**Product**
An automated, fenced production cell that turns paper pulp into dried, trimmed and stacked tableware plates.

**Who needs it**
- Established moulded-tableware plants that add capacity in an existing hall. Their own fitters look after it.
- We plan to build 40 cells a year.

**What it makes**
- Round plates, 250 mm across, 20 mm deep and 0.6 mm thick, of about 20 g each.
- At least 700 good plates an hour, 6,000 hours a year.
- The plates dry for 60 s between matched tools at 200 °C, under at least 0.75 MPa.
- One hour's plates must be able to gather before anybody takes them away.

**What it must fit**
- Tool plates of 1,200 x 900 mm, the size that the buyers' mould makers supply.
- Floor space of 8 x 9 m, with all gates shut.
- Height in use of 4.5 m at most. The hall's crane hook reaches 7 m.
- Total mass of 32 t at most, on an ordinary factory floor.

**Supplies on site**
- 380 V three-phase, 221 kW. There is no steam or hot oil.
- Central vacuum at a DN125 PN16 flange, compressed air, water and ready-mixed pulp.

**Running conditions**
- The hall is wet and warm. Whatever holds pulp or its water must resist corrosion.
- From cold to production in 45 minutes.
- A stop must be within reach at the control point and at the rear access.
- Distances between people and moving machinery follow ISO 13855.

**Who builds it**
- A mid-sized machine builder with assembly, electrical, sheet-metal, welding and machining shops. Regional suppliers offer castings, forgings, plastics, gears, heat treatment, coatings, circuit boards and standard automation parts.

The designer's answer:

**What 700 plates an hour asks**

At a pitch of 290 mm, a 1,200 x 900 tool plate holds four by three cavities. Twelve plates a shot means a shot every 61 s, and about 350,000 shots a year.

A press is busy for longer than its 60 s of drying. Opening and closing take 9 s, and the mould's trip to the former and back takes 4 s. I allow 5 s for squeezing and 15 s for unloading. That makes about 93 s, so one press gives only 465 plates an hour. Two presses give a shot every 46 s.

One former can feed both. Its lift of 897 mm at 200 mm/s and two half turns at 90°/s take 13 s, which leaves time to suck and squeeze.

**Handing over a wet mat**

The former stands between the presses, 1,270 mm from each. A separate transfer mould would add twelve more matched tools and another handover of a weak mat. Instead, each press's upper mould travels to the former on a shuttle and takes the blanks itself.

The forming mould dips face down, rises, turns over and squeezes the mats against the upper mould. A fixed, face-up mould with a rising vat would save the turning drive. But the vat would carry about 0.6 t of pulp up and down, and each dish would keep a 0.6 litre puddle.

Turning happens with the axis at 1,360 mm. The mould's corner swings at 530 mm, which clears the vat's rim by 70 mm and the upper cores by about 150 mm.

**Lifting and turning over the vat**

Hydraulic cylinders would bring pressurised oil close to the pulp and need synchronising. Four stainless 40 x 20 ball screws, joined by shafts and a chain, keep the head level. They hang from above, so lifting and squeezing both pull on them and they can't buckle.

The 11 kW gearmotor gives 47 kN at 200 mm/s (9.4 kW), and 117 kN at its peak. The head weighs about 1 t, or 10 kN, and the rest squeezes.

About 200 kg of tooling stands 0.25 m off the turning axis, which needs 490 Nm. The 4 kW servo and 100:1 reducer give 2,200 Nm, which leaves torque for starting, stopping and trapped water.

The suction box is 304 stainless with an 8 mm skin. Under 0.07 MPa of vacuum, its 283 mm span between ribs sees 0.07 x 283² / (2 x 8²) = 44 MPa. 304 yields at about 210 MPa, but the rib welds take this load at every shot, so their fatigue life needs its own sum. Each forming insert has 398 drains of 3 mm, 5% of its area. The forming pitch is 291.2 mm, because that is what the aluminium upper mould's 290 mm becomes at 200 °C.

**Pressing through a travelling mould**

A 220 mm cylinder at 16 MPa gives 608 kN. About 26 kN of that lifts the slide and its tools. Twelve 266 mm blanks cover 0.667 m², so they see 0.87 MPa.

The force passes from the shuttle to the crown through eight size 45 roller blocks. Each takes at most 73 kN, under a third of its 231 kN static rating, if they share evenly. The rail pads are therefore milled after welding, and levelling screws bring the three stations into line.

A shuttle weighs about 1.9 t. Its 3 kW servo gives 3.4 kN, or 1.8 m/s². At 0.8 m/s it carries 608 J, and each shock absorber takes 870 J. The servo's push over the 25 mm stroke comes on top, so its peak must be limited to 10 kN.

Solid beds and crowns in the same outline would weigh about 31 t for the three presses, nearly the whole allowance. They are ribbed boxes of 30 mm decks and 20 mm walls. At each tie stud's 55 mm relief, the hot press's rated load adds at most 152 kN / 2,376 mm² = 64 MPa, and the trimmer's 83 MPa. The studs' preload and fatigue life have to be worked out.

**Tools that grow**

Electric heat is the only choice on site. Each press has two 45 kW banks. Warming its plates and moulds by 180 K takes about 111 MJ, or 21 minutes before losses. Banks of 20 kW would need 46 minutes.

Steel heating plates carry aluminium moulds, which grow more. Their screws clamp flanged bushes instead of the plates, and disc springs keep the faces shut. Outer bushes leave 3 mm each way, and the middle pair locates.

The slide's bushes have 1.5 mm of play on the columns. At 55 K above its bed, the slide grows 0.57 mm at each bush and has 0.75 mm. Twelve pins in radial slots align the moulds.

**Trimming twelve rims**

The knives cut 12 x π x 0.25 = 9.4 m of edge. At 0.6 mm thick and an assumed 60 MPa of shear strength, that needs 340 kN. A 250 mm cylinder gives 785 kN. Six kiss blocks, ground to the knives' height, end the stroke and protect the edges.

**Moving dry plates**

With the trimmer in the same row, an arm between them couldn't reach the far press. The trimmer therefore stands in front, and a bought 2.2 m arm serves both presses. At the left press, with the tool raised clear of the mould's pins, its shoulder-to-wrist distance is 1,889 mm of a possible 1,935. Stretched out, the shoulder needs about 3.4 kNm of its 6 kNm. Reach chooses this arm, not its 100 kg payload.

Stacking with the arm too would put a second job into every shot, so a two-axis gantry stacks. Its mast and pickup weigh about 90 kg. With 10 kg of payload they need 980 N, and the lift drive gives 1,520 N. The travel drive gives the same force for about 160 kg, or 9.5 m/s².

Twelve stacks of 100 plates hold 100 minutes of output at 700 an hour. They weigh 24 kg, so the belt needs only a few newton metres of its drive's 45.

**Making forty a year**

- **Frames:** cut S235 plate and sawn tube, welded. Patterns for castings wouldn't pay at this number. Seats are machined after welding, so they need stock and access for the cutter.
- **Wet parts:** laser- or plasma-cut 304, bent where needed and welded.
- **Moulds:** 6061 tooling plate, milled and anodised. The 960 cores and 480 forming inserts a year are round, so they are turned.
- **Knives:** turned O1 steel, hardened and ground. One screw and a spigot hold each.
- **Bought:** arm, cylinders, pumps, rails, screws, gearboxes, valves and switchgear.

**Hoses, cables and stopping**

Hoses to the shuttles, slides and former hang in loops. Two energy chains serve the gantry. Cables run along the floor, some of them under a duct, and up the frames. The bare ones can trip a fitter, so ducts must cover them wherever people walk. Where the cables leave those ducts has to be worked out.

Two contactors in series feed the drives, pumps and heaters, while the logic stays live. A holding valve on each press cylinder keeps a raised slide up if a hose fails.

Moulds and services enter at the rear, so a light curtain closes that side. For a 0.5 s stop I keep 1,600 x 0.5 + 850 = 1,650 mm, where the 850 mm allows for an arm that reaches over the curtain. Someone who has passed it can't be seen from the control cabinet, and the pulp tank and right press hide part of the floor from any one spot at the rear. Restarting must therefore also take reset buttons outside the fence that together overlook all of that floor. How many, and where they stand, has to be worked out from the sight lines.

**Building and servicing**

The former frame goes up first, then the vat, lift rails, forming head, screws and shafts. Its gearmotor slides onto the drive shaft last. Presses follow, then shuttles, cladding, trimmer, gantry, belt, arm, tank, cabinets and fence.

A 2,230 mm ball screw comes out upwards through its deck, which takes 5.2 m of height. The crane allows that. Fitters change screens by lifting the deckle plate, and knives one at a time.

**Check against the brief**

- **700 plates an hour:** to be tested. The press sum gives about 930.
- **6,000 hours a year:** to be tested. Long-term wear and weld life are unproven.
- **Plate size and tool plates:** met, 250 mm knives, dishes 20 mm deep and 1,200 x 900 mm plates. Thickness and weight depend on the pulp and are to be tested.
- **0.75 MPa:** to be tested. The cylinder gives 0.87 MPa on average, but one power unit serves both hot presses, so a closed press must hold its pressure while the other moves.
- **200 °C and 60 s:** to be tested with the buyers' pulp.
- **One hour's plates:** met, 100 minutes in stacks of 100. Their steadiness is to be tested.
- **Floor space:** met, about 6.9 x 8.3 m over feet and handles.
- **Height:** met, 3.81 m at the gantry's chain.
- **32 t:** 28 t estimated, to be weighed. The load under each foot must also be calculated, and compared with what the buyer's floor carries.
- **221 kW:** to be tested. Heaters take 180 kW, and the drives' ratings exceed the remaining 41 kW, so they mustn't all peak together. The PLC must be programmed to switch heaters off while the drives need more than 41 kW.
- **Site supplies:** missed in part. The former takes its vacuum at the DN125 PN16 flange, but each hot press needs three more vacuum connections, which the plant must pipe. They must branch off the vacuum header instead, and whether it carries all seven flows has to be worked out. Air, water and pulp have their connections.
- **Corrosion:** to be tested. Vat, suction box and pulp tank are 304. So are the vacuum header, through which the forming water leaves, and the presses' vacuum pipes, because paint wouldn't protect mild steel from the inside. The steam passages in heating plates, slides and backing plates hold the pulp's water as well. Bare mild steel would rust there, so they are nickel-plated, and have to be checked for rust. The moulds are anodised aluminium against stainless screens, and need checking for pitting.
- **45-minute start:** to be tested, 21 minutes before losses.
- **Stops within reach:** missed in part. The control cabinet has one, but the two at the rear stand on the fence's corners, up to 3.4 m from the middle of the opening. A pull-cord stop must span the opening, unhooked for mould changes. How it is held and tensioned clear of the light curtain has to be worked out.
- **ISO 13855:** to be tested. The presses stand 2.2 m from the curtain, and the former's turning motor moves about 1.75 m away, against the 1.65 m needed. Without the narrow bay at the rear of each side fence, the motor would be 1.39 m away, 0.26 m too near. All that moves must stop within 0.5 s, which has to be measured. At the stack gate the gantry's pickup works about 0.5 m away, so the safety circuit must keep the gates locked until everything stands still.

Some other weak spots stay open. Taking stacks off means opening a gate, which stops the cell. At 930 plates an hour, all stops together may take just under 15 minutes an hour, so unloading has to be timed. Each mould core ends in a 30° feather edge that is easily dented, and needs a short land let into the mould. The rear trunnion cover meets the bearing ring and the housing at once, so its spigot must be made slightly longer, and the gap that this leaves under its flange measured and shimmed at assembly.

**Open points**

The model that follows doesn't have the further floor ducts, the reset buttons outside the fence, the pull-cord stop, the presses' branches off the vacuum header, the mould cores' lands or the rear trunnion cover's longer spigot and shims yet. All six hold up its release.

design.py (build123d, millimetres) builds the pieces and their assembly, and ends with product, the parts list, where each made piece names the folder of its shop programs. Part 1 of 8:

FILE: design.py
"""Pulp moulding cell: rotary former, two hot presses, six-axis arm, trimming press, stacking gantry and belt inside a guard fence."""

import math
from contextlib import contextmanager
from functools import cache, wraps
from itertools import combinations
from typing import NamedTuple

from build123d import *


# ---------------------------------------------------------------- Materials and finishes
# Cut edges of plate and sheet are dressed by hand, 0.3 to 0.5, before the coat; they are drawn square
STEEL, SHEET, BRIGHT, STAINLESS = "mild steel S235", "steel DC01", "steel C45", "stainless steel 304"
ALLOY, ALUMINIUM, BRONZE = "alloy steel 42CrMo4", "aluminium 6061-T6", "phosphor bronze"
SAGE, TEAL, DARK, GREY = "#b3c0bf paint", "#8fa2a1 paint", "#6e7274 paint", "#8b8f90 paint"
WHITE, CREAM, PALE, CHARCOAL = "#dcdfdc paint", "#e2e1d9 paint", "#c4cac6 paint", "#535456 paint"
BLACK, BARE = "black plastic", "steel"
DARK_RUBBER, PALE_RUBBER, SERVO_CABLE, CREAM_HOSE = "#8b9192 rubber", "#bfc3c3 rubber", "#858b8c rubber", "#deddd4 rubber"
AIR_TUBE, EARTH_WIRE = "#5d6263 rubber", "#93a05a rubber"

# ---------------------------------------------------------------- Screws
PORT_D = 26.441  # ISO 228 G3/4
# Screws on whatever moves or shakes go in with thread locker; pipe threads, and screws through a wetted wall, with sealant.
PRESSED, SHRUNK = 0.05, 0.08
PITCH = {3: 0.5, 4: 0.7, 5: 0.8, 6: 1, 8: 1.25, 10: 1.5, 12: 1.75, 16: 2, 20: 2.5, PORT_D: 1.814, 64: 6}
CLEARANCE = {3: 3.4, 4: 4.5, 5: 5.5, 6: 6.6, 8: 9, 10: 11, 12: 13.5, 16: 17.5, 20: 22}
WIDE_CLEARANCE = {4: 5.2, 6: 7.2}  # in sheet, for button screws that stand far apart; their heads still cover the holes
CAP_HEAD = {3: (5.5, 2.5), 4: (7, 3), 5: (8.5, 4), 6: (10, 5), 8: (13, 6), 10: (16, 8), 12: (18, 10), 16: (24, 14), 20: (30, 17)}  # ISO 4762: head, key
BUTTON_HEAD = {4: (7.6, 2.2, 2.5), 6: (10.5, 3.3, 4)}  # ISO 7380: head, height, key
NUT = {6: (10, 5.2), 10: (16, 8.4), 12: (18, 10.8)}  # ISO 4032: flats, height
SUNK_HEAD = {6: (13.44, 3.72, 4)}  # ISO 10642: head, height, key
SET_SCREW = 6, 8  # ISO 4026: thread, length
CAP, BUTTON, COUNTERSUNK = "ISO4762", "ISO7380", "ISO10642"


class Bolts(NamedTuple):
    """A set of like screws: the way their shanks point, and the spots that their heads bear on."""
    d: int
    length: int
    way: str
    spots: list
    kind: str = CAP


def grid(xs, ys, zs):
    """Every combination of the given coordinates; each is a number or a list."""
    xs, ys, zs = (v if isinstance(v, (list, tuple, range)) else [v] for v in (xs, ys, zs))
    return [(x, y, z) for x in xs for y in ys for z in zs]


def pm(offset, middle=0):
    return [middle - offset, middle + offset]


def row(count, pitch, middle=0):
    return [middle + (k - (count - 1) / 2) * pitch for k in range(count)]


def shifted(bolts, x=0, y=0, z=0):
    return bolts._replace(spots=[(a + x, b + y, c + z) for a, b, c in bolts.spots])


def ring(count, d, centre=(0, 0, 0), axis="z", start=45):
    """Spots on a bolt circle."""
    turns = [math.radians(start + 360 * k / count) for k in range(count)]
    flat = [(d / 2 * math.cos(t), d / 2 * math.sin(t)) for t in turns]
    return [tuple(c + s for c, s in zip(centre, {"x": (0, u, v), "y": (u, 0, v), "z": (u, v, 0)}[axis])) for u, v in flat]


# ---------------------------------------------------------------- Profile rail guides and servos
class Guide(NamedTuple):
    rail_w: float
    rail_h: float
    height: float
    block_w: float
    block_l: float
    across: float
    along: float
    block_screw: int
    rail_screw: int
    seat: float  # of the rail's screw heads, over its base


GUIDE_25, GUIDE_35, GUIDE_45 = Guide(23, 22, 36, 48, 84, 35, 35, 6, 6, 13), Guide(34, 29, 48, 70, 112, 50, 50, 8, 8, 20), Guide(45, 38, 60, 120, 187, 100, 80, 10, 12, 21)
GUIDE_PLAY, STOP_L, OVERTRAVEL, EARTH_STUD_H = 0.05, 24, 1, 18  # the rails are drawn with every second or third of their holes
STOP_SPIGOT = 3  # under an end stop: it stands in the rail's counterbore and takes the blow
RAIL_PAD_W, RAIL_PAD_T = 60, 12  # the rails' seats: bars that are milled in one plane after welding


class Servo(NamedTuple):
    """A braked servo motor with an absolute encoder, on a planetary gearbox."""
    flange: float
    holes: float
    pilot: float
    gear_l: float
    motor: float
    motor_l: float
    shaft: float
    shaft_l: float


SHUTTLE_SERVO, GANTRY_SERVO = Servo(140, 116, 110, 150, 130, 250, 40, 82), Servo(110, 88, 80, 125, 110, 235, 22, 59)
SERVO_FLANGE_T = 14
PINION_HUB_L, PINION_HUB_WALL, PINION_PLAY = 20, 11, 0.02  # a pinion's H7 bore slides onto the gearbox's h6 shaft and its key
KEY_W, KEY_H = {22: 6, 40: 12}, {22: 2.5, 40: 3}  # DIN 6885, by the shaft: the key's width, and its height over the shaft

# ---------------------------------------------------------------- Four-column presses: beds and crowns are welded boxes
# Slides, heating plates and die plates are cut from plate that is bought ground on both faces.
# The steam passages in the hot slides, heating plates and backing plates are nickel-plated.
BOX_H, DECK_T, WALL_T, WALL_INSET = 330, 30, 20, 10
RIB_OFFSET, KNIFE_RIB_X = 170, 450  # ribs cross under the cylinder's flange, and over the shuttles' rails and the knives
STUD_D, STUD_L, COLUMN_TAP, NUT_FLATS, NUT_H = 64, 560, 135, 115, 110  # tie studs screwed into the columns
COLUMN_SEAT_D, COLUMN_SEAT_REACH = 76, 35  # hollow dowels centre the columns in holes that are ground in line after welding; their reach from the deck
COLUMN_DOWEL_GRIP = 14  # this much of a dowel is 0.03 tight in its column, and the rest 0.06 free in the deck
LEVELLING_SCREW, PRESS_JACKS, UPRIGHT_JACKS = (20, 75), grid(pm(110), 0, 0), grid(0, pm(98), 0)  # they stand on their tips; the feet are grouted once the rail seats are in line
HOLDING_VALVE, HOLDING_COIL = (130, 70), (45, 60)  # on each cylinder's cap: width and height, its coil's diameter and length
HOLDING_VALVE_GRIP = 35
HOLDING_VALVE_BOLTS = Bolts(12, 55, "+z", grid(pm(46), pm(46), -HOLDING_VALVE_GRIP))
STUD_THREAD, STUD_RELIEF = 140, (55, 16)
BUSH_WALL, BUSH_FLANGE_T, SLIDE_T, LEG, LEG_PLATE_T = 12, 15, 160, 160, 20
RAM_STROKE, RAM_FLANGE_T, BARREL_L = 580, 50, 700  # the tools meet before the piston reaches its gland
ROD_PORT_Z, RAM_SPEED = 28, 120  # 145 l/min on the rod's area; the small pump alone then presses, at 8 to 10 mm/s


class Press(NamedTuple):
    """About the middle of the press, on the floor."""
    column_d: float
    column_x: float
    column_y: float
    deck_w: float
    deck_d: float
    bed_top: float
    slide_z: float
    crown_z: float
    collar: float
    bore: float
    play: float  # of the bushes on the columns


HOT = Press(100, 555, 655, 1340, 1500, 1000, 1220, 2460, 20, 220, 1.5)  # 62 t at 16 MPa; 55 K over its bed the slide grows 0.57 at each bush, and the play gives it 0.75
TRIM = Press(110, 637, 565, 1500, 1290, 860, 1100, 1880, 0, 250, 0.1)  # 80 t at 16 MPa
LINE_Y, STATION_PITCH = 4270, 1270

# ---------------------------------------------------------------- Tooling: twelve plates of 250 mm a shot, cavities
PLATEN_W, PLATEN_L, INSULATION_T, HEATER_T, MOULD_T = 900, 1200, 20, 50, 50
CAVITY_PITCH, DISH_D, DISH_SLOPE, DISH_DEPTH, CLOSED_GAP = 290, 230, 30, 20, 0.6
DISH_FLOOR_D = DISH_D - 2 * DISH_DEPTH / math.tan(math.radians(DISH_SLOPE))
CAVITIES = grid(row(3, CAVITY_PITCH), row(4, CAVITY_PITCH), 0)
HEATER_YS, HEATER_SIZE, HEATER_END, GALLERY_W = [y for c in row(4, CAVITY_PITCH) for y in pm(70, c)], 20, 370, 24
GALLERY_X, PORT_X, HOLD_DOWNS = 410, -360, grid(pm(400), pm(575), 0)
# Each mould hangs on its heating plate, and that on the slide or carriage, by six flanged bushes: the screws clamp only the bushes, and the hot plates slide under disc springs, which keep their faces shut.
PLATEN_BOLTS, HEATER_BOLTS = (grid(pm(x), [-560, 0, 560], 0) for x in (CAVITY_PITCH / 2, 220))
BUSH_SEAT, BUSH_SEAT_D, FLOATING_BUSH, GROWTH_HOLE, LOCATING_HOLE = 24, 56, (24, 42, 6), 30, 24.8  # body, flange and its height; the middle pair locates a plate, the others give it 3 each way
DISC_SPRING, DISC_FREE_H, DISC_FITTED_H, DISC_PLAY = (50, 25.4, 2), 3.4, 2.7, 0.4  # DIN 2093 B 50: outside, bore and thickness
HEATER_SEAT, INSULATION_HOLE = BUSH_SEAT + INSULATION_T, FLOATING_BUSH[0] + 2  # a heating plate's bushes pass through the insulation and stand on steel
PLATEN_SCREW = 12, 55
CORE_SEAT, CORE_PILOT, PILOT_PLAY = 13, (40, 12), 0.06
CORE_RINGS, CORE_GROOVE, CORE_VENT_D, FEED_D = (30, 50, 70, 90, 107), (6, 2), 2, 5  # radii; each ring of vents lies on a groove, so a core may stand at any angle
CORE_VENTS = [spot for r in CORE_RINGS for spot in ring(round(2 * math.pi * r / 20), 2 * r, start=0)]
STEAM_RINGS, STEAM_GROOVE, MESH_T = (15, 35, 55, 70, 90, 106, 124), (3, 1.5), 0.4  # under the lower mould's mesh
PLATEN_SUNK, HEATER_SUNK = (seat - DISC_FITTED_H - FLOATING_BUSH[2] for seat in (BUSH_SEAT, HEATER_SEAT))
LINER_BOLTS = [Bolts(6, 12, way, grid(s * (PLATEN_W / 2 + MESH_T), row(4, 330), 30), BUTTON) for s, way in ((-1, "+x"), (1, "-x"))]
TERMINAL_BOLTS = Bolts(8, 50, "+x", grid(-PLATEN_W / 2 - 35, pm(245), 30))
GUIDE_PINS, GUIDE_PIN_D, GUIDE_PIN_H = grid([-420, -60, 60, 420], pm(575), 0) + grid(pm(432), pm(CAVITY_PITCH), 0), 12, 35
PIN_SLOT = (GUIDE_PIN_D + 0.5, 5, GUIDE_PIN_H + 3)  # width, travel and depth; each points at the mould's middle, so that the moulds may differ by 145 K
EDGE_POCKETS, EDGE_POCKET = grid(row(8, 110), pm(PLATEN_L / 2), MOULD_T), (60, 16, 22)  # for bars and lifting claws at a mould change
SLIDE_HOLE_XS, SLIDE_HOLE_ZS, COLUMN_CLAMP_Z = row(3, 60, 460), [80, 140], 1980
LOWER_FACE = HOT.slide_z + SLIDE_T + INSULATION_T + HEATER_T + MOULD_T
UPPER_FACE = 2060
HOT_STROKE = UPPER_FACE - LOWER_FACE - MESH_T - CLOSED_GAP

# ---------------------------------------------------------------- Shuttles: the upper moulds travel to the former
BACKING_Z, BACKING_T, SPACER, SHIELD_T, CARRIAGE_T = UPPER_FACE + MOULD_T + HEATER_T + INSULATION_T, 70, 44, 20, 30
SHUTTLE_RAIL_Z = HOT.crown_z - RAIL_PAD_T
SHIELD_Z, CARRIAGE_TOP = BACKING_Z + BACKING_T + SPACER, SHUTTLE_RAIL_Z - GUIDE_45.height
SPACER_XS, SHUTTLE_RAIL_Y, SHUTTLE_BLOCK_XS, SHUTTLE_RAIL_XS = row(4, 280), 400, row(4, 280), row(18, 210)
SHUTTLE_PINION_D, SHUTTLE_PINION_X, SHUTTLE_RACK_Y, SHUTTLE_RACK, RACK_PAD_T = 80, 510, 150, 40, 20  # module 4, 20 teeth
SHUTTLE_OVERRUN, BUFFER_STROKE = 30, 25  # from each working position to the end of its buffer's stroke
SHUTTLE_RACK_XS = -550, STATION_PITCH - SHUTTLE_PINION_X + SHUTTLE_OVERRUN + 30
SHUTTLE_BUFFERS = [(SHUTTLE_RACK_XS[0] - SHUTTLE_OVERRUN, SHUTTLE_RACK_Y + 20),  # for its own rack, and for the other shuttle's
                   (STATION_PITCH - SHUTTLE_RACK_XS[1] - SHUTTLE_OVERRUN, -SHUTTLE_RACK_Y - 20)]
BUFFER_D, BUFFER_L, BUFFER_HEAD, BUFFER_MOUNT, BUFFER_MOUNT_X, BUFFER_GRIP = 45, 120, (35, 12), (60, 104, 60), -50, 25  # a shock absorber in its mounting block
BUFFER_AXIS = HOT.crown_z - CARRIAGE_TOP - RACK_PAD_T - SHUTTLE_RACK / 2  # under the crown, in line with the rack
BUFFER_BOLTS = Bolts(10, 40, "-z", grid(pm(18, BUFFER_MOUNT_X), pm(39), BUFFER_GRIP))
HOT_SCALE, TRIM_SCALE = (620, -200), (720, -75)  # position transducers
HOSE_Y, HOSE_TRAY_L = 1.5 * CAVITY_PITCH + 95, 1110
SHUTTLE_RACK_BOLTS = Bolts(10, 65, "-z", grid(row(5, 240), SHUTTLE_RACK_Y + 0.55 * SHUTTLE_RACK, CARRIAGE_TOP + RACK_PAD_T + SHUTTLE_RACK - 11))
# One rail's blocks are screwed fast. The other's hang on shoulder screws, and float 0.5 across: the warm carriage grows 0.35 between the rails.
SHUTTLE_BLOCK_BOLTS, FLOATING_BLOCK_BOLTS = (Bolts(d, length, "-z", [(x + u, y + v, CARRIAGE_TOP + 16) for x in SHUTTLE_BLOCK_XS for u in pm(40) for v in pm(50)])
                                             for d, length, y in ((10, 40, SHUTTLE_RAIL_Y), (8, 29, -SHUTTLE_RAIL_Y)))
HOSE_TRAY_BOLTS = Bolts(10, 30, "+x", grid(-PLATEN_W / 2 - 8, pm(28, -HOSE_Y + 5), BACKING_Z + 50))
SIDE_TRAY_BOLTS = Bolts(10, 30, "+x", grid(-HOT.column_x - 98, pm(HOT.column_y), [HOT.slide_z + 60, HOT.slide_z + 120]))
HOSE_SADDLE = 8, 0, [(0, -40, 0), (0, -40, 85), (0, 40, 85), (0, 40, 0)], 36  # diameter, wall, corners, bend radius

# ---------------------------------------------------------------- Rotary former, about the middle of the line
UPRIGHT, UPRIGHT_X, UPRIGHT_Y, UPRIGHT_TOP, SILL_Z, RAIL_DECK_W = 120, 520, 802, 2900, 100, 1196
FORMER_AXIS, FORMER_FACE, BOX_BACK, BOX_T, BOX_END_T, BOX_RIM_T = 880, 280, 110, 8, 20, 20
WET_GAP, FORMING_PITCH = 3, CAVITY_PITCH + 1.2  # the squeezed mat on its screen; the pitch of the upper moulds at 200 C
FORMER_LIFT, TURNING_HEIGHT = UPPER_FACE - WET_GAP - FORMER_FACE - FORMER_AXIS, 480
FORMING_CAVITIES, FORMING_PLATE_T, DECKLE_T, BLANK_D = grid(row(3, FORMING_PITCH), row(4, FORMING_PITCH), 0), 45, 6, 266  # the deckle bounds each blank 8 outside the cut
INSERT_D, INSERT_Z, PLENUM, PLENUM_OUTLET_D = 274, 10, (262, 10), 50
INSERT_PIN, INSERT_PIN_AT = (3, 12), ring(1, INSERT_D - 6, (0, 0, INSERT_Z), start=45)[0]  # clocks the insert by its rim; half of it is pressed into the pocket's floor
INSERT_PIN_TIGHT, INSERT_PINS = INSERT_PIN[0] - 0.02, [(x + INSERT_PIN_AT[0], y + INSERT_PIN_AT[1], INSERT_Z) for x, y, _ in FORMING_CAVITIES]
DRAIN_D, DRAIN_PITCH = 3, 12  # 398 drains a cavity, out to the deckle: 5% open
DRAINS = [spot for r in range(9, BLANK_D // 2, DRAIN_PITCH) for spot in ring(round(2 * math.pi * r / DRAIN_PITCH), 2 * r, start=0)]
SIPHON, SIPHON_GAP = (400, 25), 6  # width and depth; its mouth lies at the box's back, the low point when the mould is face up
BOX_HALF, BOX_BEND_R, BOX_RIB_T, WINDOW = PLATEN_W / 2 - 36, 2 * BOX_T, 8, 232
CORD_D, CORD_PATH, CORD_GROOVE = 4, (834, 1140, 30), (5, 3.2)  # width, length and corner radius; the groove squeezes the cord by 20%
PILOT_D, PILOT_L, O_RING_CHAMFER, HOUSING_PILOT_D, SEAL_D, DRIVE_PIN_R = 80, 12, 5.5, 150, 105, 34.5
BOX_RIM_Z = MOULD_T - FORMER_FACE  # from the axis
VAT_W, VAT_L, VAT_TOP, VAT_T, VAT_FLOOR = 1100, 1340, 760, 3, SILL_Z + 100
JET_AT, OVERFLOW_AT, VAT_DRAIN_AT, VAT_LEVEL_AT, VAT_PIPE_L = (0, 90), (-330, 470), (330, 42), (220, 433), 220  # x, and height over the vat's floor
WEIR, WEIR_TOP = (400, 45), 725  # filled to its level switch, the vat rises to the weir as the mould dips, 125 over the mould's face; the pump feeds on while it sucks
YOKE_T, YOKE_Z, YOKE_W, YOKE_EAR = 40, (-110, 120), 1120, (110, 315)  # the ears' width and top
YOKE_OUT = UPRIGHT_Y - UPRIGHT / 2 - RAIL_PAD_T - GUIDE_35.height
YOKE_IN, YOKE_BLOCK_ZS = YOKE_OUT - YOKE_T, (55, 255)  # two blocks a rail take the screws' offset as a couple: 11 kN each at the peak force
LIFT_RAIL_Z, LIFT_RAIL_L, LIFT_RAIL_XS = 1500, 1380, row(7, 180)
LIFT_STOP_XS = pm((FORMER_LIFT + YOKE_BLOCK_ZS[1] - YOKE_BLOCK_ZS[0] + GUIDE_35.block_l + STOP_L) / 2 + OVERTRAVEL, FORMER_AXIS + sum(YOKE_BLOCK_ZS) / 2 + FORMER_LIFT / 2 - LIFT_RAIL_Z)
JACK_X, JACK_LEAD, JACK_DECK_T, LINE_SHAFT_Z, LINE_SHAFT_D, JACK_SIZE = 390, 20, 30, 3040, 45, 160
NUT_SEAT = 60  # over the axis
TRUNNION_D, HOUSING_D, HOUSING_L, BEARING = 90.02, 230, 78, (90, 160, 48)  # m5, for a sealed spherical roller bearing BS2-2218-2RS
END_FLOAT, TURN_REDUCER_D = 3, 284  # the front bearing floats this far each way; the rear one locates the box
CHAIN_Y, SPROCKET_D, HOIST_Y = 640, 182, 1060  # sprockets and chain are drawn to the root circle, without teeth or links
SPLASH_Z, SPRAY_ZS, HEADER_Z = (880, 1730), (1025, 1230), 1860

TRUNNION_BOLTS = Bolts(12, 40, "-z", ring(6, 150, (0, 0, 20), start=0))  # on the trunnion, z outward from the box
HOUSING_BOLTS = Bolts(12, 55, "+z", ring(8, 196, (0, 0, -YOKE_T), start=22.5))  # on the housing, z outward from the yoke
COVER_BOLTS = Bolts(16, 40, "-z", ring(4, 196, (0, 0, HOUSING_L + 16)))
TIE_BOLTS = Bolts(10, 65, "-z", grid(pm(548), [-85, -35], 0))
BALL_NUT_BOLTS = Bolts(8, 30, "-z", ring(4, 78, (0, 0, 14)))
JACK_BOLTS = Bolts(12, 40, "-z", grid(pm(50), pm(100), 16))
HOIST_BOLTS = Bolts(16, 40, "-z", grid(pm(170), pm(100), 20))
FORMING_MOULD_BOLTS = Bolts(12, 40, "+z", grid(pm(432), row(5, FORMING_PITCH), 25 - FORMER_FACE))
DECKLE_BOLTS = Bolts(6, 20, "-z", grid(pm(FORMING_PITCH / 2) + pm(395), row(5, FORMING_PITCH), FORMING_PLATE_T + DECKLE_T), COUNTERSUNK)  # on the mould, z from its back
SPLASH_BOLTS = Bolts(6, 12, "-z", grid(pm(UPRIGHT_Y), row(3, 380), 2), BUTTON)

# ---------------------------------------------------------------- Cladding and pipework, about the middle of the line
FASCIA_Y, FASCIA_Z, FASCIA_END_X, FASCIA_RETURN = -1429, (2598, 3322), 3125, 1377
PANEL_W, PANEL_T, PANEL_SEAM, FRAME_TUBE = 1810, 2, 2, 40
FASCIA_RAIL_ZS = (FASCIA_Z[0] + PANEL_T + FRAME_TUBE / 2, FASCIA_Z[1] - PANEL_T - FRAME_TUBE / 2)
FASCIA_RAIL_Y, FASCIA_RAIL_X = FASCIA_Y + PANEL_T + FRAME_TUBE / 2, FASCIA_END_X - PANEL_T - FRAME_TUBE / 2
PANEL_XS, PANEL_SCREW_XS = row(3, PANEL_W), row(3, 880)
NAME_PLATE, NAME_PLATE_T = (816, 410), 12
BRACE_X, BRACE_Y, BRACE_REACH = 1700, -725, 800
SKIRT_Y, SKIRT_Z = -1370, (100, 1100)
SKIRT_RAIL_ZS = (SKIRT_Z[0] + PANEL_T + FRAME_TUBE / 2, SKIRT_Z[1] - PANEL_T - FRAME_TUBE / 2)
STAND_FOOT = (150, 50, 10)  # the fascia and the mains unbolt from the crowns
STAND_FOOT_BOLTS = Bolts(10, 30, "-z", grid(pm(62), 0, STAND_FOOT[2]))
PILLAR_X, PILLAR_Y, PILLAR_JOINT, PILLAR_TOP = 730, -945, 2050, 2980
MAIN_X, MAIN_ZS, MAIN_YS, MAIN_STAND_YS = 940, (3197, 3075), (60, 1820), (280, 700)
SERVICE_X, RISER_YS, RISER_TOP = -1040, (420, 240, -500), 970  # from the middle of a hot press, y toward its front
HEADER_AT, HEADER_D, HEADER_L, HEADER_CAP_T, TEE_L = (SERVICE_X - STATION_PITCH, 960, 1418), 139.7, 1155, 8, 110
DN50, DN32, FEED_L, VALVE_L, HAND_VALVE_L = 60.3, 42.4, 60, 3.4, 2.4  # a valve's length is in diameters
TEE_X = HEADER_AT[0] + HEADER_L + HEADER_CAP_T + VALVE_L * DN50 + TEE_L / 2
WATER_AT = (HEADER_AT[0] + 330, HEADER_AT[1] + (HEADER_D + DN32) / 2, HEADER_AT[2] + 290)
BENT_RISER = 76.1, 4, [(0, 0, 0), (0, 0, 1140), (330, 0, 1140)], 160  # diameter, wall, corners, bend radius
WATER_PIPE = DN32, 3.2, [(0, 0, 0), (330, 0, 0), (620, 0, -290), (1000, 0, -290)], 130  # diameter, wall, corners, bend radius

# ---------------------------------------------------------------- Trimming press and power unit
TRIM_X, TRIM_Y = 2560, 1925
DIE_W, DIE_D, DIE_T, KNIFE_D, KNIFE_H = 1160, 900, 20, 250, 30
NESTS = grid(row(4, CAVITY_PITCH), row(3, CAVITY_PITCH), 0)
ANVIL_TOP, KNIFE_EDGE = TRIM.slide_z + SLIDE_T + 2 * DIE_T, TRIM.crown_z - DIE_T - KNIFE_H
TRIM_STROKE, TRIM_SLIDE_W, CHUTE_Y = KNIFE_EDGE - ANVIL_TOP, 1200, 360
CHUTE_TOP, CHUTE_TOE = (-810, 1350), (-985, 1085)
CROWN_HOLE_XS, CROWN_HOLE_YS, CROWN_HOLE_ZS = [-593, -477, -224, -94], [-515, -410, -200, -95], [150, 245]
ANVIL_BOLTS = Bolts(12, 55, "-z", grid(row(3, CAVITY_PITCH), pm(425), 2 * DIE_T))
KISS_BLOCKS, KISS_D, KISS_FLOOR = grid(row(3, CAVITY_PITCH), pm(CAVITY_PITCH / 2), -DIE_T), 80, 16  # ground to the knives' height: they end the stroke, not the edges
DIE_DOWELS, DIE_DOWEL_D, KNIFE_PILOT = [(s * 550, s * CAVITY_PITCH / 2, 0) for s in (1, -1)], 12, (40, 10)
DIE_DOWEL_TIGHT, DIE_DOWEL_FREE = DIE_DOWEL_D - 0.03, DIE_DOWEL_D + 0.03
DIE_SLOT_L = DIE_DOWEL_FREE + 3  # the first dowel places a die plate; the second only clocks it, in a slot that points at the first
DIE_SLOT_AT = Pos(DIE_DOWELS[1]) * Rot(0, 0, math.degrees(math.atan2(DIE_DOWELS[0][1], DIE_DOWELS[0][0])))
KNIFE_PLATE_BOLTS = Bolts(12, 55, "+z", [(x, y, z - KISS_FLOOR) for x, y, z in KISS_BLOCKS])
KNIFE_BOLTS = Bolts(12, 55, "+z", [(x, y, -DIE_T - 8) for x, y, _ in NESTS])
SWITCH_ROD_YS, AIR_KNIFE = (-340, 90), (25, 860, (-60, 65))  # the knife, which blows the scrap to the chute
AIR_KNIFE_BOLTS = Bolts(8, 50, "-x", grid(TRIM_SLIDE_W / 2 + AIR_KNIFE[0], pm(290), -35))
MANIFOLD_X, MANIFOLD_VALVES = 690, ((170, 240), (260, 310), (350, 370))  # y and height, for the air knife, the arm and the gantry
POWER_UNIT_AT, REAR_UNIT_AT = (30, 320), (1100, 6250)  # on the crown; for the hot presses, on the floor
OIL_TANK, TANK_T, PAN_T, SKID_H, SKID_X, OIL_LID_T = (720, 610, 330), 4, 10, 40, 200, 20
OIL_TANK_Z = PAN_T + SKID_H
OIL_LID_TOP = OIL_TANK_Z + OIL_TANK[2] + OIL_LID_T
PUMP_AXIS, COOLER_Y, COOLER_X = 140, -400, -20
PAN_BOLTS = Bolts(12, 40, "-z", grid(pm(330), [-440, -350], PAN_T) + grid(pm(395), 200, PAN_T))
PUMP_BOLTS = Bolts(12, 40, "-z", grid([20, 200], pm(112), 20))
COOLER_BOLTS = Bolts(8, 30, "-z", grid(pm(SKID_X, -COOLER_X), pm(68), 6))
VALVE_BLOCK_BOLTS = Bolts(10, 30, "-z", grid(pm(135), 0, 14))
VALVE_BLOCK_AT, PUMP_Y, PUMP_INLET_X, PUMP_OUTLET_XS = (-50, 225), -15, -290, (-245, -340)
COOLER_RETURN, FILLER_AT, BLOCK_PORTS = (325, -265), (-300, 230), [(-100, -22), (-100, 22), (100, 0)]  # from the two pumps, and to the cooler
DIP_TUBE_D, DIP_TUBE_L, CLEANING_AT, CLEANING_D = 60.3, 310, (190, 150), 200  # suction and both returns end under the oil

# ---------------------------------------------------------------- Stacking gantry, about the foot of its post
POST_X, POST_Y, POST, POST_JOINT, POST_PLATE_T = 2345, -470, 200, 1110, 20
BEAM_W, BEAM_H, BEAM_Z, BEAM_YS, BEAM_PAD_T = 120, 220, 2235, (-65, 2110), 20
CROWN_TOP, SERVICE_UNIT_AT = TRIM.crown_z + BOX_H, (-BEAM_W / 2, 1560, BEAM_Z + BEAM_H - 30)
TRAVEL_RAIL_ZS, TRAVEL_RAIL_Y, TRAVEL_RAIL_L, TRAVEL_RAIL_XS, TRAVEL_RACK_XS = (2265, 2425), 870, 1850, row(11, 180)[:-1], row(8, 250)  # a stop's screw takes each rail's last hole
GANTRY_PINION_D, GANTRY_RACK, CARRIAGE_PLATE_T = 60, 24, 25  # module 2, 30 teeth
TRAVEL_FACE = BEAM_W / 2 + BEAM_PAD_T
CARRIAGE_BACK = TRAVEL_FACE + GUIDE_25.height
CARRIAGE_FRONT = CARRIAGE_BACK + CARRIAGE_PLATE_T
MAST_FACE, MAST_PAD_T, MAST_W, MAST_D, MAST_Y, MAST_ZS = CARRIAGE_FRONT + GUIDE_25.height, 12, 80, 180, 235, (1765, 3550)
MAST_X, MAST_WALL, MAST_SLOT, MAST_SLOT_ZS, MAST_HOLE_Z = MAST_FACE + MAST_PAD_T + MAST_W / 2, 4, (265, 85), row(5, 328, 2722), 1840
MAST_BACK_SLOT = 40, -22  # width, and offset from the mast's middle
MAST_RELIEF_D = 9  # in the back, behind each of the pad's threads: room for the tap and the screw's tip
MAST_RAIL_Z, MAST_RAIL_L, MAST_RAIL_XS, MAST_RACK_XS, MAST_RAIL_YS = 2700, 1560, row(7, 240), row(7, 240), pm(62, MAST_Y)
TRAVEL_PINION, LIFT_PINION = (18, 2339), (MAST_Y - 18, 2105)  # y, z
TRAVEL_BLOCK_YS, LIFT_BLOCK_ZS = (115, 290), (2195, 2345)
PICKUP_X, PICKUP_Y, PICKUP_ARM, PICKUP_ARM_X, PICKUP_W, PICKUP_BAR = TRIM_X - POST_X, 1020, 50, 110, 1030, (30, 25)
GANTRY_TRAVEL, GANTRY_DROP = TRIM_Y - POST_Y - PICKUP_Y, 850
GANTRY_BUFFER = 50, 50, (1, 32)  # length, width, and heights over the rail's base
STOP_CLEAR = (GUIDE_25.block_l + STOP_L) / 2 + OVERTRAVEL + GANTRY_BUFFER[0]
TRAVEL_STOP_XS = [TRAVEL_BLOCK_YS[0] - STOP_CLEAR - TRAVEL_RAIL_Y, TRAVEL_BLOCK_YS[1] + GANTRY_TRAVEL + STOP_CLEAR - TRAVEL_RAIL_Y]
MAST_STOP_XS = [LIFT_BLOCK_ZS[0] - STOP_CLEAR - MAST_RAIL_Z, LIFT_BLOCK_ZS[1] + GANTRY_DROP + STOP_CLEAR - MAST_RAIL_Z]
MAST_FOOT_T, PICKUP_PLATE_T, EJECTOR_Y = 15, 15, -50
PICKUP_ARM_TOP = MAST_ZS[0] - MAST_FOOT_T - PICKUP_PLATE_T
PICKUP_BAR_Z, CUP_DROP, CUP_STEM = PICKUP_ARM_TOP - PICKUP_ARM - PICKUP_BAR[1], 55, 45
NEST_FLOOR = ANVIL_TOP - DISH_DEPTH + CLOSED_GAP  # where the cups meet a plate in the trimmer
CHAIN_W, CHAIN_T, CHAIN_R, SHELF_Z = 85, 55, 122.5, 2700
TRAVEL_CHAIN_Y, LIFT_CHAIN_X, LIFT_CHAIN_Y, LIFT_CHAIN_Z = -90, MAST_X + MAST_W / 2 - CHAIN_R, 40, 3690  # the centres of their bends
TRAVEL_CHAIN_LEGS, LIFT_CHAIN_LEGS, CHAIN_TAB = (1560, 40), (930, 160), 40
POST_BOLTS = Bolts(16, 40, "-z", grid(pm(122), pm(122), POST_JOINT + POST_PLATE_T))
BEAM_FOOT_BOLTS = Bolts(12, 40, "-z", grid(pm(110), row(4, 85, 1940), BEAM_Z))
TRAVEL_BLOCK_BOLTS = Bolts(6, 35, "-x", [(CARRIAGE_FRONT, y + u, z + v) for y in TRAVEL_BLOCK_YS for z in TRAVEL_RAIL_ZS for u, v in ((-17.5, -17.5), (17.5, -17.5), (-17.5, 17.5), (17.5, 17.5))])
MAST_BLOCK_BOLTS = Bolts(6, 35, "+x", [(CARRIAGE_BACK, y + u, z + v) for y in MAST_RAIL_YS for z in LIFT_BLOCK_ZS for u, v in ((-17.5, -17.5), (17.5, -17.5), (-17.5, 17.5), (17.5, 17.5))])
CHAIN_BRACKET_BOLTS = Bolts(8, 30, "-x", grid(CARRIAGE_FRONT + 8, pm(30, 15), 2445))
PICKUP_BOLTS = Bolts(10, 30, "-z", grid([MAST_X - 70, MAST_X + 62], pm(70, MAST_Y), MAST_ZS[0]))
EJECTOR_BOLTS = Bolts(6, 20, "-z", grid(MAST_X, pm(115, EJECTOR_Y), PICKUP_ARM_TOP + PICKUP_PLATE_T + 8), BUTTON)

# ---------------------------------------------------------------- Outfeed belt, about its middle
BELT_X, BELT_TOP, BELT_T, BELT_W, ROLLER_D, ROLLER_X, ROLLER_L = 1992, 747, 3, 880, 88.9, 1095, 900  # the flat carries two batches of stacks
ROLLER_Z, BELT_SIDE_Y, BELT_SIDE_T, BELT_SIDE_ZS, BELT_LEG_XS, BELT_LEG_Y = BELT_TOP - BELT_T - ROLLER_D / 2, 485, 15, (-60, 40), (-710, 890), 400  # to the sides' outer faces
STACK_EYE_AT, STACK_EYE_H = (-ROLLER_X - 15, BELT_SIDE_Y - BELT_SIDE_T / 2, ROLLER_Z + BELT_SIDE_ZS[1]), 50  # stops the belt before the leading stacks reach the head roller
UNIT_HOLES, UNIT_END, TAKE_UP = 99, 64.5, 10  # the idler's bearings slide this far each way
FLANGE_UNIT_BOLTS = Bolts(10, 30, "-z", grid(pm(UNIT_HOLES / 2), 0, 12))
TAKE_UP_BOLTS, TAKE_UP_SCREW = FLANGE_UNIT_BOLTS._replace(length=40), (ROLLER_X - UNIT_END - 40, 9)

# ---------------------------------------------------------------- Six-axis arm, bought complete; about the middle of its base, reaching along +x
ARM_X, PEDESTAL_TOP, PEDESTAL, PEDESTAL_LEG, PEDESTAL_T = 80, 500, 760, 100, 30
SHOULDER, UPPER_ARM_L, UPPER_ARM_LEAN, ELBOW_OFFSET, FOREARM_L, FOREARM_DIP, HAND_L = (265, 0, 665), 980, 33, 170, 940, 31, 180
TURRET_Z, ARM_INNER_Y, ARM_OUTER_Y, CAST_WALL = 360, -150, -300, 12
UPPER_ARM_AT = Pos(SHOULDER) * Rot(0, UPPER_ARM_LEAN - 90, 0)
ELBOW = tuple((UPPER_ARM_AT * Pos(UPPER_ARM_L, 0, 0)).position)
FOREARM_AT = Pos(ELBOW) * Rot(0, FOREARM_DIP, 0) * Pos(0, 0, ELBOW_OFFSET)  # on axis 4
WRIST = tuple((FOREARM_AT * Pos(FOREARM_L, 0, 0)).position)
UPPER_ARM_SECTIONS = [(0, 290, 150), (170, 250, 148), (400, 205, 135), (650, 185, 125), (860, 195, 130), (UPPER_ARM_L, 225, 140)]  # along, deep, thick
WRIST_MOTORS, WRIST_MOTOR_R, WRIST_GEAR_D = {"arm 4": (-15, 125), "arm 5": (57, 105), "arm 6": (123, 85)}, 102, 160  # angle about axis 4, plane of its gear
TOOL_REACH, SPINE = TRIM_X - ARM_X - WRIST[0] - HAND_L, (80, 50)
ARM_BOLTS = Bolts(20, 75, "-z", grid(pm(270), pm(270), 50))
FLANGE_BOLTS = Bolts(10, 30, "-x", ring(6, 125, (15, 0, 0), "x", start=30))
FLANGE_D, FLANGE_RECESS = 160, 80  # ISO 9409-1-125-6-M10: h8 and H7
DOWEL_AT, TOOL_CUP_YS, TOOL_STEM, TOOL_DROP, TOOL_EJECTOR_X = (0, 62.5, 0), [-CAVITY_PITCH, -52, 52, CAVITY_PITCH], 130, 115, 320  # the inner pair of cups shares a plate's floor
DIAMOND_HEAD, DIAMOND_SHANK = (9.99, 8), (6, 12)  # diameter and length: the spigot centres the tool, and a diamond pin with a 10 g6 head only clocks it
DIAMOND_LAND, DIAMOND_FLANK = 2, 30  # width of its two lands, and the angle at which its flanks fall away from them
DOWEL_HOLE = DIAMOND_SHANK[0] - 0.03  # reamed
TOOL_BAR_XS, TOOL_BAR_Z = row(4, CAVITY_PITCH, TOOL_REACH), -SPINE[1] / 2 - PICKUP_BAR[1]
TOOL_EJECTOR_BOLTS = Bolts(6, 20, "-z", grid(pm(115, TOOL_EJECTOR_X), 0, SPINE[1] / 2 + PICKUP_PLATE_T + 8), BUTTON)
CONTROLLER_AT, CONTROLLER = (185, 570), (480, 680, 970)


class Axle(NamedTuple):
    """A cycloidal reducer with its main bearing, and the servo behind it."""
    d: float
    h: float
    motor: float
    motor_l: float
    ratio: int


AXLES = {"arm 1": Axle(330, 90, 180, 380, 150), "arm 2": Axle(350, 110, 180, 330, 185), "arm 3": Axle(284, 90, 150, 280, 150)}
AXLE_WALL, HARNESS_R, HARNESS_XS = 20, 200, (290, 760)  # the harness loops round axis 1, and runs inside the upper arm

# ---------------------------------------------------------------- Pulp tank on its stand, about its middle
PULP_TANK_AT, PULP_TANK, PULP_TANK_Z, PULP_TANK_T = (2920, 5700), 900, (1005, 1860), 3
STAND_TUBE, STAND_REACH, STAND_RAIL_ZS, GUARD_TUBE, GUARD_TOP, GUARD_STEP = 80, 460, (140, 740), 50, 1650, 205
GUARD_REACH, HATCH, FEED_Z = STAND_REACH + (STAND_TUBE - GUARD_TUBE) / 2, (480, 700), 1715
OUTLET_L, PULP_PUMP_X, PULP_PUMP_AXIS, LEVEL_SWITCH_AT, LEVEL_HOLE = 60, -720, 240, (-240, 1700), 22  # outlet, dosing valve, level switch and pump
LID_HANDLE = 10, 0, [(0, -70, 0), (0, -70, 65), (0, 70, 65), (0, 70, 0)], 18  # diameter, wall, corners, bend radius

# ---------------------------------------------------------------- Cabinets
class Cabinet(NamedTuple):
    """About the middle of its front's lower edge; the doors stand before y = 0."""
    w: float
    d: float
    h: float
    stand_h: float
    tube: float
    leg_x: float
    vents: list  # side, height
    vent_y: float
    eye_x: float
    eye_y: float


CONTROL = Cabinet(1080, 410, 1628, 170, 40, 452, [(-1, 1360), (1, 1360)], 220, 350, 295)
UPPER = Cabinet(1320, 295, 723, 175, 30, 480, [(1, 121), (1, 610)], 132, 620, 130)
CONTROL_AT, UPPER_AT = (-2632, 0), (1830, 1935)
CASE_T, CASE_LIP, DOOR_DEPTH, DOOR_GAP, PANEL_SPACER, GEAR_PLATE_T, GEAR_PLATE_SCREW_X = 2, 40, 25, 3, 20, 6, 430
DOOR_FACE, DOOR_PIN, DOOR_HINGE_Z = -DOOR_DEPTH - DOOR_GAP, (9, 11), 130  # the pin from the door's edge and face; the hinges from its top and bottom
LANES, ENTRY_Y, ENTRY_T = row(16, 55), 62, 12  # one way down for each cable
SIGNAL_LANES, SIGNAL_Y, EYE_BAR = row(15, 55)[9:], 84, (40, 16)  # a second row, for the stop, fieldbus and logic supply leads
SCREEN_AT, SCREEN, BUTTON_SPOTS = (-8, 1285), (180, 130), grid(row(4, 72, -10), [1167, 1094], 0)
LOCK, LOCK_AT, DOOR_EARTH_Z, TRUNK_X, DUCT_YS = (22, 88), (-473, 818), 200, -2090, (1300, 2800)
SCREEN_CUTOUT, LOCK_CUTOUT = (SCREEN[0] - 14, SCREEN[1] - 14), (LOCK[0] - 4, LOCK[1] - 12)
BOARD, BOARD_T, BOARD_HOLES, STANDOFF_H = (170, 76), 1.6, grid(row(3, 80), pm(33), 0), 10
VENT, VENT_CUTOUT, BARB = (110, 118), 92, 0.5
INLET_FANS = grid(pm(150), 230, 0)  # in the control cabinet's floor; those in its sides blow out
CAM, CAM_GRIP, SPINDLE, UPPER_LOCK_X = (84, 16, 3), 15, 6, 72  # a cam is 0.2 behind the lip or mullion, and overlaps it by its grip

CAM_Z, MULLION_W = DOOR_FACE - CASE_T - 0.2, 2 * (UPPER_LOCK_X - CAM[0] / 2 + CAM_GRIP)

# width, height and depth of the switchgear
BREAKER, CONTACTOR, HEATER_RELAY, LARGE_DRIVE, SMALL_DRIVE = (185, 260, 140), (160, 210, 180), (130, 170, 150), (140, 330, 165), (90, 260, 150)
FUSE_BOARD = (250, 260, 170)
MAIN_RAIL_Z, UPPER_RAIL_Z, DIN_RAIL_L, DIN_GEAR_H = 1130, 580, 960, 110
CONTROL_GEAR = {BREAKER: [(LANES[1], 370)], CONTACTOR: [(-110, 370), (110, 370)], FUSE_BOARD: [(365, 370)], HEATER_RELAY: [(LANES[k], 1400) for k in (3, 6, 9, 12)],
                LARGE_DRIVE: [(LANES[k], 790) for k in (2, 5)], SMALL_DRIVE: [(LANES[k], 790) for k in (8, 10, 13)]}
UPPER_GEAR = {LARGE_DRIVE: [(LANES[6], 290)], SMALL_DRIVE: [(LANES[k], 290) for k in (3, 12, 14)]}
POWER_SUPPLY_XS, EARTH_BLOCK_XS, CASE_STUD_Y = {"control": -380, "upper": 360}, {"control": -71, "upper": 45}, 135
BREAKER_BANK_XS, IO_XS = {"control": 245, "upper": -215}, {"control": LANES[4], "upper": 165}
SAFETY_RELAY_XS, CONTROL_BREAKER_X = {"control": LANES[7], "upper": 272}, -458
BOARD_SPOTS = {"control": [(-402, 1400), (402, 1400)], "upper": [(-470, 300)]}

# ---------------------------------------------------------------- Guard fence: x along a bay, the outside at -y
FENCE_H, FENCE_TUBE, FENCE_WALL, FENCE_FOOT_T = 1800, 35, 2, 6
LOW_RAIL, MID_RAIL = 170, 888  # undersides
BAY_W, NARROW_W, LEAF_W, DOOR_W, GATE_GAP = 940, 365, 610, 864, 8
GATE_OPENING, DOOR_OPENING = 2 * LEAF_W + 3 * GATE_GAP, DOOR_W + 2 * GATE_GAP
MESH_PITCH, MESH_WIRE, INFILL_T = 20, 2, 1.5
CASTOR_H, KEEPER_Y, HANDLE_Z, HANDLE_L, GATE_SWING = 80, 115, 1000, 150, 90
HINGE_Z, HINGE_Y = (450, 1500), -FENCE_TUBE / 2 - 8
FENCE_LEFT, FENCE_FRONT_START, GATE_LOOP_INSET = -3196, -2085, 62
# The light curtain is 1,750 from the former's turning motor: ISO 13855 asks 1,650 for a stop in 0.5 s. It and the two rear stop stations stand behind their posts
CURTAIN, CURTAIN_ZS, STOP_STATION, STOP_STATION_Z = (30, 35), (250, 1750), (68, 55), 1250
GATE_HANDLE = 12, 0, [(0, 0, -HANDLE_L / 2), (0, -40, -HANDLE_L / 2), (0, -40, HANDLE_L / 2), (0, 0, HANDLE_L / 2)], 18  # diameter, wall, corners, bend radius


# ================================================================ Features
WAYS = {sign + axis: Vector(*(int(sign + "1") * (axis == a) for a in "xyz")) for sign in "+-" for axis in "xyz"}
ON_BASE = (Align.CENTER, Align.CENTER, Align.MIN)
CUT = Mode.SUBTRACT
PIECES = {}


def listed(**entry):
    """Enters a piece in the parts list, under the name of its function."""
    def enter(make):
        piece = wraps(make)(cache(make))
        piece.title = make.__name__[5:].replace("_", " ").capitalize()
        PIECES[piece.title] = entry if "bought" in entry else {"folder": make.__name__[5:], **entry}
        return piece
    return enter


def made(material, finish, **more):
    return listed(material=material, finish=finish, **more)


def bought(name, finish, kg=None, material="steel", **more):
    return listed(bought=name, finish=finish, material=material, **({"grams": round(kg * 1000)} if kg else {}), **more)


def thread(d, start, way, length, male=False, pitch=None):
    return {"male": male, "d": d, "pitch": pitch or PITCH[d], "from": list(start), "to": list(Vector(start) + WAYS[way] * length)}


def plane(origin=(0, 0, 0), z="+z", x=None):
    return Plane(origin, x_dir=WAYS[x or ("+y" if z[1] == "x" else "+x")], z_dir=WAYS[z])


def at(origin=(0, 0, 0), z="+z", x=None):
    """The place that turns a piece's own z and x to these ways."""
    return plane(origin, z, x).location


def span(size):
    """A size is a length about the origin, or (from, to)."""
    return tuple(sorted(size)) if isinstance(size, (tuple, list)) else (-size / 2, size / 2)


def block(xs, ys, zs, mode=Mode.ADD, r=0, about=Axis.Z):
    spans = [span(s) for s in (xs, ys, zs)]
    solid = Solid.make_box(*(b - a for a, b in spans), Plane(tuple(a for a, _ in spans)))
    add(solid.fillet(r, solid.edges().filter_by(about)) if r else solid, mode=mode)


def rods(d, spots, way, length, mode=Mode.ADD):
    with Locations(*[at(spot, way) for spot in spots]):
        Cylinder(d / 2, length, align=ON_BASE, mode=mode)


def rod(d, spot, way, length, mode=Mode.ADD):
    rods(d, [spot], way, length, mode)


def holes(d, spots, way, depth):
    rods(d, spots, way, depth, CUT)


def cleared(*sets, sunk=0):
    """Clearance holes for screws; sunk is the depth of their counterbores."""
    for bolts in sets:
        holes(CLEARANCE[bolts.d], bolts.spots, bolts.way, bolts.length)
        if sunk:
            holes(CAP_HEAD[bolts.d][0] + 2, [Vector(s) - WAYS[bolts.way] * sunk for s in bolts.spots], bolts.way, sunk)


def tapped(part, *sets):
    """Tapped holes for screws: two pitches past the tip, or right through where the floor would be thin."""
    for bolts in sets:
        depth = bolts.length + 2 * PITCH[bolts.d]
        floor = depth + 3 * PITCH[bolts.d] + 0.5 * bolts.d
        blind = any(part.part.is_inside(Vector(s) + WAYS[bolts.way] * floor) for s in bolts.spots)
        holes(bolts.d, bolts.spots, bolts.way, depth if blind else floor)


def threads_for(bolts, grip):
    """The tapped holes of a bought piece that screws enter after that grip."""
    return [thread(bolts.d, Vector(s) + WAYS[bolts.way] * grip, bolts.way, bolts.length - grip + 2 * PITCH[bolts.d]) for s in bolts.spots]


def prism(corners, on, depth, mode=Mode.ADD, r=0):
    """An outline on a plane, extruded along its normal."""
    with BuildSketch(on) as sketch:
        with BuildLine():
            Polyline(*corners, close=True)
        make_face()
        if r:
            fillet(sketch.vertices(), r)
    extrude(sketch.sketch, depth, dir=on.z_dir, mode=mode)


def revolved(profile, spot=(0, 0, 0), way="+z", mode=Mode.ADD):
    """A profile of (diameter, height) points, turned about the way."""
    outline = Face(Wire.make_polygon([(d / 2, 0, z) for d, z in profile]))
    add(Solid.revolve(outline, 360, Axis.Z).moved(at(spot, way)), mode=mode)


def hollow(w, h, wall, spot, way, length, x=None):
    """A cold-formed hollow section (EN 10219), w along x."""
    with BuildSketch(plane(spot, way, x)) as sketch:
        RectangleRounded(w, h, 2 * wall)
        RectangleRounded(w - 2 * wall, h - 2 * wall, wall, mode=CUT)
    extrude(sketch.sketch, length)


def folded(corners, t, on, length, r=None):
    """Sheet bent at an inside radius of r, or of t. corners trace one face; the metal lies to their left."""
    points, r = [Vector(*c) for c in corners], r or t
    ways = [(b - a).normalized() for a, b in zip(points, points[1:])]
    left = [Vector(-w.Y, w.X) for w in ways]
    edges, ends = [], []
    for shift in (0, t):
        last = points[0] + left[0] * shift
        ends.append([last, points[-1] + left[-1] * shift])
        for corner, a, b, m, n in zip(points[1:], ways, ways[1:], left, left[1:]):
            tip, radius = corner + (m + n) * (shift / (1 + m.dot(n))), r + t - shift if a.cross(b).Z > 0 else r + shift
            back = radius * math.tan(math.radians(a.get_angle(b)) / 2)
            edges += [Edge.make_line(last, tip - a * back), Edge.make_tangent_arc(tip - a * back, a, tip + b * back)]
            last = tip + b * back
        edges.append(Edge.make_line(last, ends[-1][1]))
    edges += [Edge.make_line(a, b) for a, b in zip(*ends)]
    add(Solid.extrude(Face(Wire(edges)).moved(on.location), on.z_dir * length))


def pan(w, h, depth, t):
    """A sheet with four folded edges: its outer face on z = 0, the edges toward +z, the corners notched."""
    for size, other, way, x in ((w, h, "-y", "+x"), (h, w, "+x", "+y")):
        start = WAYS[way] * (2 * t + 0.5 - other / 2)
        folded([(-size / 2, depth), (-size / 2, 0), (size / 2, 0), (size / 2, depth)], t, plane(start, way, x), other - 4 * t - 1)


def bent(d, wall, corners, radius):
    """Pipe or rod along a path with bends of one radius."""
    with BuildPart() as part:
        with BuildLine() as path:
            FilletPolyline(*corners, radius=radius)
        with BuildSketch(Plane(corners[0], z_dir=Vector(corners[1]) - Vector(corners[0]))) as section:
            Circle(d / 2)
            if wall:
                Circle(d / 2 - wall, mode=CUT)
        sweep(section.sketch, path=path.line)
    return part.part


def plate(xs, ys, zs, clear=(), tap=(), cut=(), r=0, about=Axis.Z):
    """A plate or flat bar with its screw holes; cut lists other holes as (d, spots, way, depth)."""
    with BuildPart() as part:
        block(xs, ys, zs, r=r, about=about)
        for hole in cut:
            holes(*hole)
        cleared(*clear)
        tapped(part, *tap)
    return part.part


def tube(w, h, wall, length, way="+z", spot=(0, 0, 0), tap=(), cut=()):
    """A length of hollow section, with its holes."""
    with BuildPart() as part:
        hollow(w, h, wall, spot, way, length)
        for hole in cut:
            holes(*hole)
        tapped(part, *tap)
    return part.part


def turned(profile, clear=(), tap=()):
    """A round piece about z, from (diameter, height) points."""
    with BuildPart() as part:
        revolved(profile)
        cleared(*clear)
        tapped(part, *tap)
    return part.part


def sleeve(d, bore, length):
    return turned([(bore, 0), (d, 0), (d, length), (bore, length)])


def foot(w, d, t, anchor, spots, jacks=()):
    """A floor plate with holes for its anchors, and tapped for levelling screws at the jacks."""
    return plate(w, d, (0, t), cut=[(CLEARANCE[anchor], spots, "+z", t)] + [(LEVELLING_SCREW[0], jacks, "+z", t)] * bool(jacks), r=5)


# ================================================================ Standard parts
@cache
def screw(kind, d, length):
    """The function that gives this standard screw."""
    @cache
    def make_screw():
        with BuildPart() as part:
            if kind == CAP:
                head, key, height = *CAP_HEAD[d], d
                revolved([(0, -length), (d, -length), (d, 0), (head, 0), (head, 0.9 * d), (head - 0.2 * d, d), (0, d)])
            elif kind == COUNTERSUNK:
                head, height, key = SUNK_HEAD[d]
                revolved([(0, -length), (d, -length), (d, -height), (head, 0), (0, 0)])
            else:
                head, height, key = BUTTON_HEAD[d]
                revolved([(0, -length), (d, -length), (d, 0), (head, 0), (head, 0.15 * height), (0.8 * head, 0.65 * height), (0.55 * head, height), (0, height)])
            with BuildSketch(Plane.XY.offset(height * (kind != COUNTERSUNK))):
                RegularPolygon(key / 2, 6, major_radius=False)
            extrude(amount=-0.55 * height, mode=CUT)
        return part.part
    make_screw.title = {CAP: "Cap", BUTTON: "Button", COUNTERSUNK: "Countersunk"}[kind] + f" screw M{d}x{length}"
    PIECES[make_screw.title] = {"bought": f"{kind} M{d}x{length}"}
    return make_screw


def hexagon(flats, spot, way, length):
    with BuildSketch(plane(spot, way)) as sketch:
        RegularPolygon(flats / 2, 6, major_radius=False)
    extrude(sketch.sketch, length)


@cache
def nut(d):
    """The function that gives this standard nut."""
    @cache
    def make_nut():
        with BuildPart() as part:
            hexagon(NUT[d][0], (0, 0, 0), "+z", NUT[d][1])
            holes(d, [(0, 0, 0)], "+z", NUT[d][1])
        return part.part
    make_nut.title = f"Nut M{d}"
    PIECES[make_nut.title] = {"bought": f"ISO4032 M{d}"}
    return make_nut


def dowel(d, length):
    return turned([(0, 0), (0.8 * d, 0), (d, 0.1 * d), (d, length - 0.1 * d), (0.8 * d, length), (0, length)])


# ================================================================ Machine elements
def rail_bolts(guide, length, xs, place=lambda x, z: (x, 0, z), way="-z"):
    return Bolts(guide.rail_screw, length, way, [place(x, guide.seat) for x in xs])


def rail_section(guide, length, play=0.0, mode=Mode.ADD):
    w, h = guide.rail_w / 2 + play, guide.rail_h + play
    side = [(w, -play), (w, 0.35 * h), (0.75 * w, 0.48 * h), (0.75 * w, 0.62 * h), (w, 0.75 * h), (w, h)]
    prism(side + [(-y, z) for y, z in reversed(side)], plane((-length / 2, 0, 0), "+x"), length, mode)


def guide_rail(guide, length, xs):
    with BuildPart() as part:
        rail_section(guide, length)
        cleared(rail_bolts(guide, guide.seat, xs), sunk=guide.rail_h - guide.seat)
    return part.part


def block_holes(guide, z):
    return grid(pm(guide.along / 2), pm(guide.across / 2), z)


def guide_block(guide):
    """A runner block about the middle of its rail's base, tapped from the top."""
    with BuildPart() as part:
        block(guide.block_l - 24, guide.block_w, (6, guide.height))
        block(guide.block_l, guide.block_w - 2, (6, guide.height - 2))
        rail_section(guide, guide.block_l, GUIDE_PLAY, CUT)
        holes(guide.block_screw, block_holes(guide, guide.height), "-z", 1.5 * guide.block_screw + 2)
    return part.part


def block_threads(guide):
    return [thread(guide.block_screw, spot, "-z", 1.5 * guide.block_screw + 2) for spot in block_holes(guide, guide.height)]


def stop_bolts(guide, xs):
    return Bolts(6, 35, "-z", grid(xs, 0, guide.rail_h + 4)) if guide is GUIDE_25 else Bolts(8, 50, "-z", grid(xs, 0, guide.rail_h + 10))


def rail_stop(guide):
    """A steel saddle, about its screw."""
    with BuildPart() as part:
        block(STOP_L, guide.rail_w + 16, (6, guide.rail_h + 4), r=3)
        block(STOP_L, guide.rail_w - 4, (guide.rail_h, stop_bolts(guide, [0]).spots[0][2]), r=3)
        block(STOP_L, guide.rail_w + 2 * GUIDE_PLAY, (0, guide.rail_h), CUT)
        rod(CAP_HEAD[guide.rail_screw][0] + 2 - 2 * GUIDE_PLAY, (0, 0, guide.rail_h), "-z", STOP_SPIGOT)
        cleared(stop_bolts(guide, [0]))
    return part.part


def rack(w, h, xs, bolt_xs, d):
    """A ground rack along x on z = 0, drawn to its pitch line, which lies on y = 0."""
    with BuildPart() as part:
        block(xs, (0, w), (0, h))
        cleared(Bolts(d, h, "-z", grid(bolt_xs, 0.55 * w, h - d - 1)), sunk=d + 1)
    return part.part


def hub_screws(width, shaft):
    """A pinion's two set screws, one on the key and one square to it on the shaft: where each tip bears, the way out, and the wall there."""
    z = width + PINION_HUB_L / 2
    return [((shaft / 2 + KEY_H[shaft], 0, z), "+x", PINION_HUB_WALL - KEY_H[shaft]), ((0, shaft / 2, z), "+y", PINION_HUB_WALL)]


def hub_threads(width, shaft):
    return [thread(SET_SCREW[0], *seat) for seat in hub_screws(width, shaft)]


def pinion(pitch_d, width, shaft):
    """With a finished bore, keyway and tapped hub; drawn to its pitch circle."""
    bore, hub, length = shaft + PINION_PLAY, shaft + 2 * PINION_HUB_WALL, width + PINION_HUB_L
    with BuildPart() as part:
        revolved([(bore, 0), (pitch_d - 2, 0), (pitch_d, 1), (pitch_d, width - 1), (pitch_d - 2, width), (hub, width), (hub, length), (bore + 2, length), (bore, length - 1)])
        block((0, shaft / 2 + KEY_H[shaft]), KEY_W[shaft] + PINION_PLAY, (0, length), CUT)
        for (_, _, z), way, _ in hub_screws(width, shaft):
            holes(SET_SCREW[0], [(0, 0, z)], way, hub / 2)
    return part.part


def servo_bolts(servo, d, length):
    return Bolts(d, length, "-z", grid(pm(servo.holes / 2), pm(servo.holes / 2), SERVO_FLANGE_T))


def servo_motor(size, start, length):
    """A servo motor's housing along +z: flange, ribbed stator, brake, encoder cap and two sockets."""
    end = start + length
    block(size, size, (start, start + 0.1 * length), r=0.1 * size)
    block(0.94 * size, 0.94 * size, (start, end - 0.18 * length), r=0.2 * size)
    for xs, ys in ((size, 0.3 * size), (0.3 * size, size)):
        block(xs, ys, (start + 0.16 * length, end - 0.3 * length))
    revolved([(0, start), (0.72 * size, start), (0.72 * size, end - 6), (0.72 * size - 12, end), (0, end)])
    rods(0.2 * size, grid(0, 0, [end - 0.1 * length, end - 0.36 * length]), "-y", 0.62 * size)
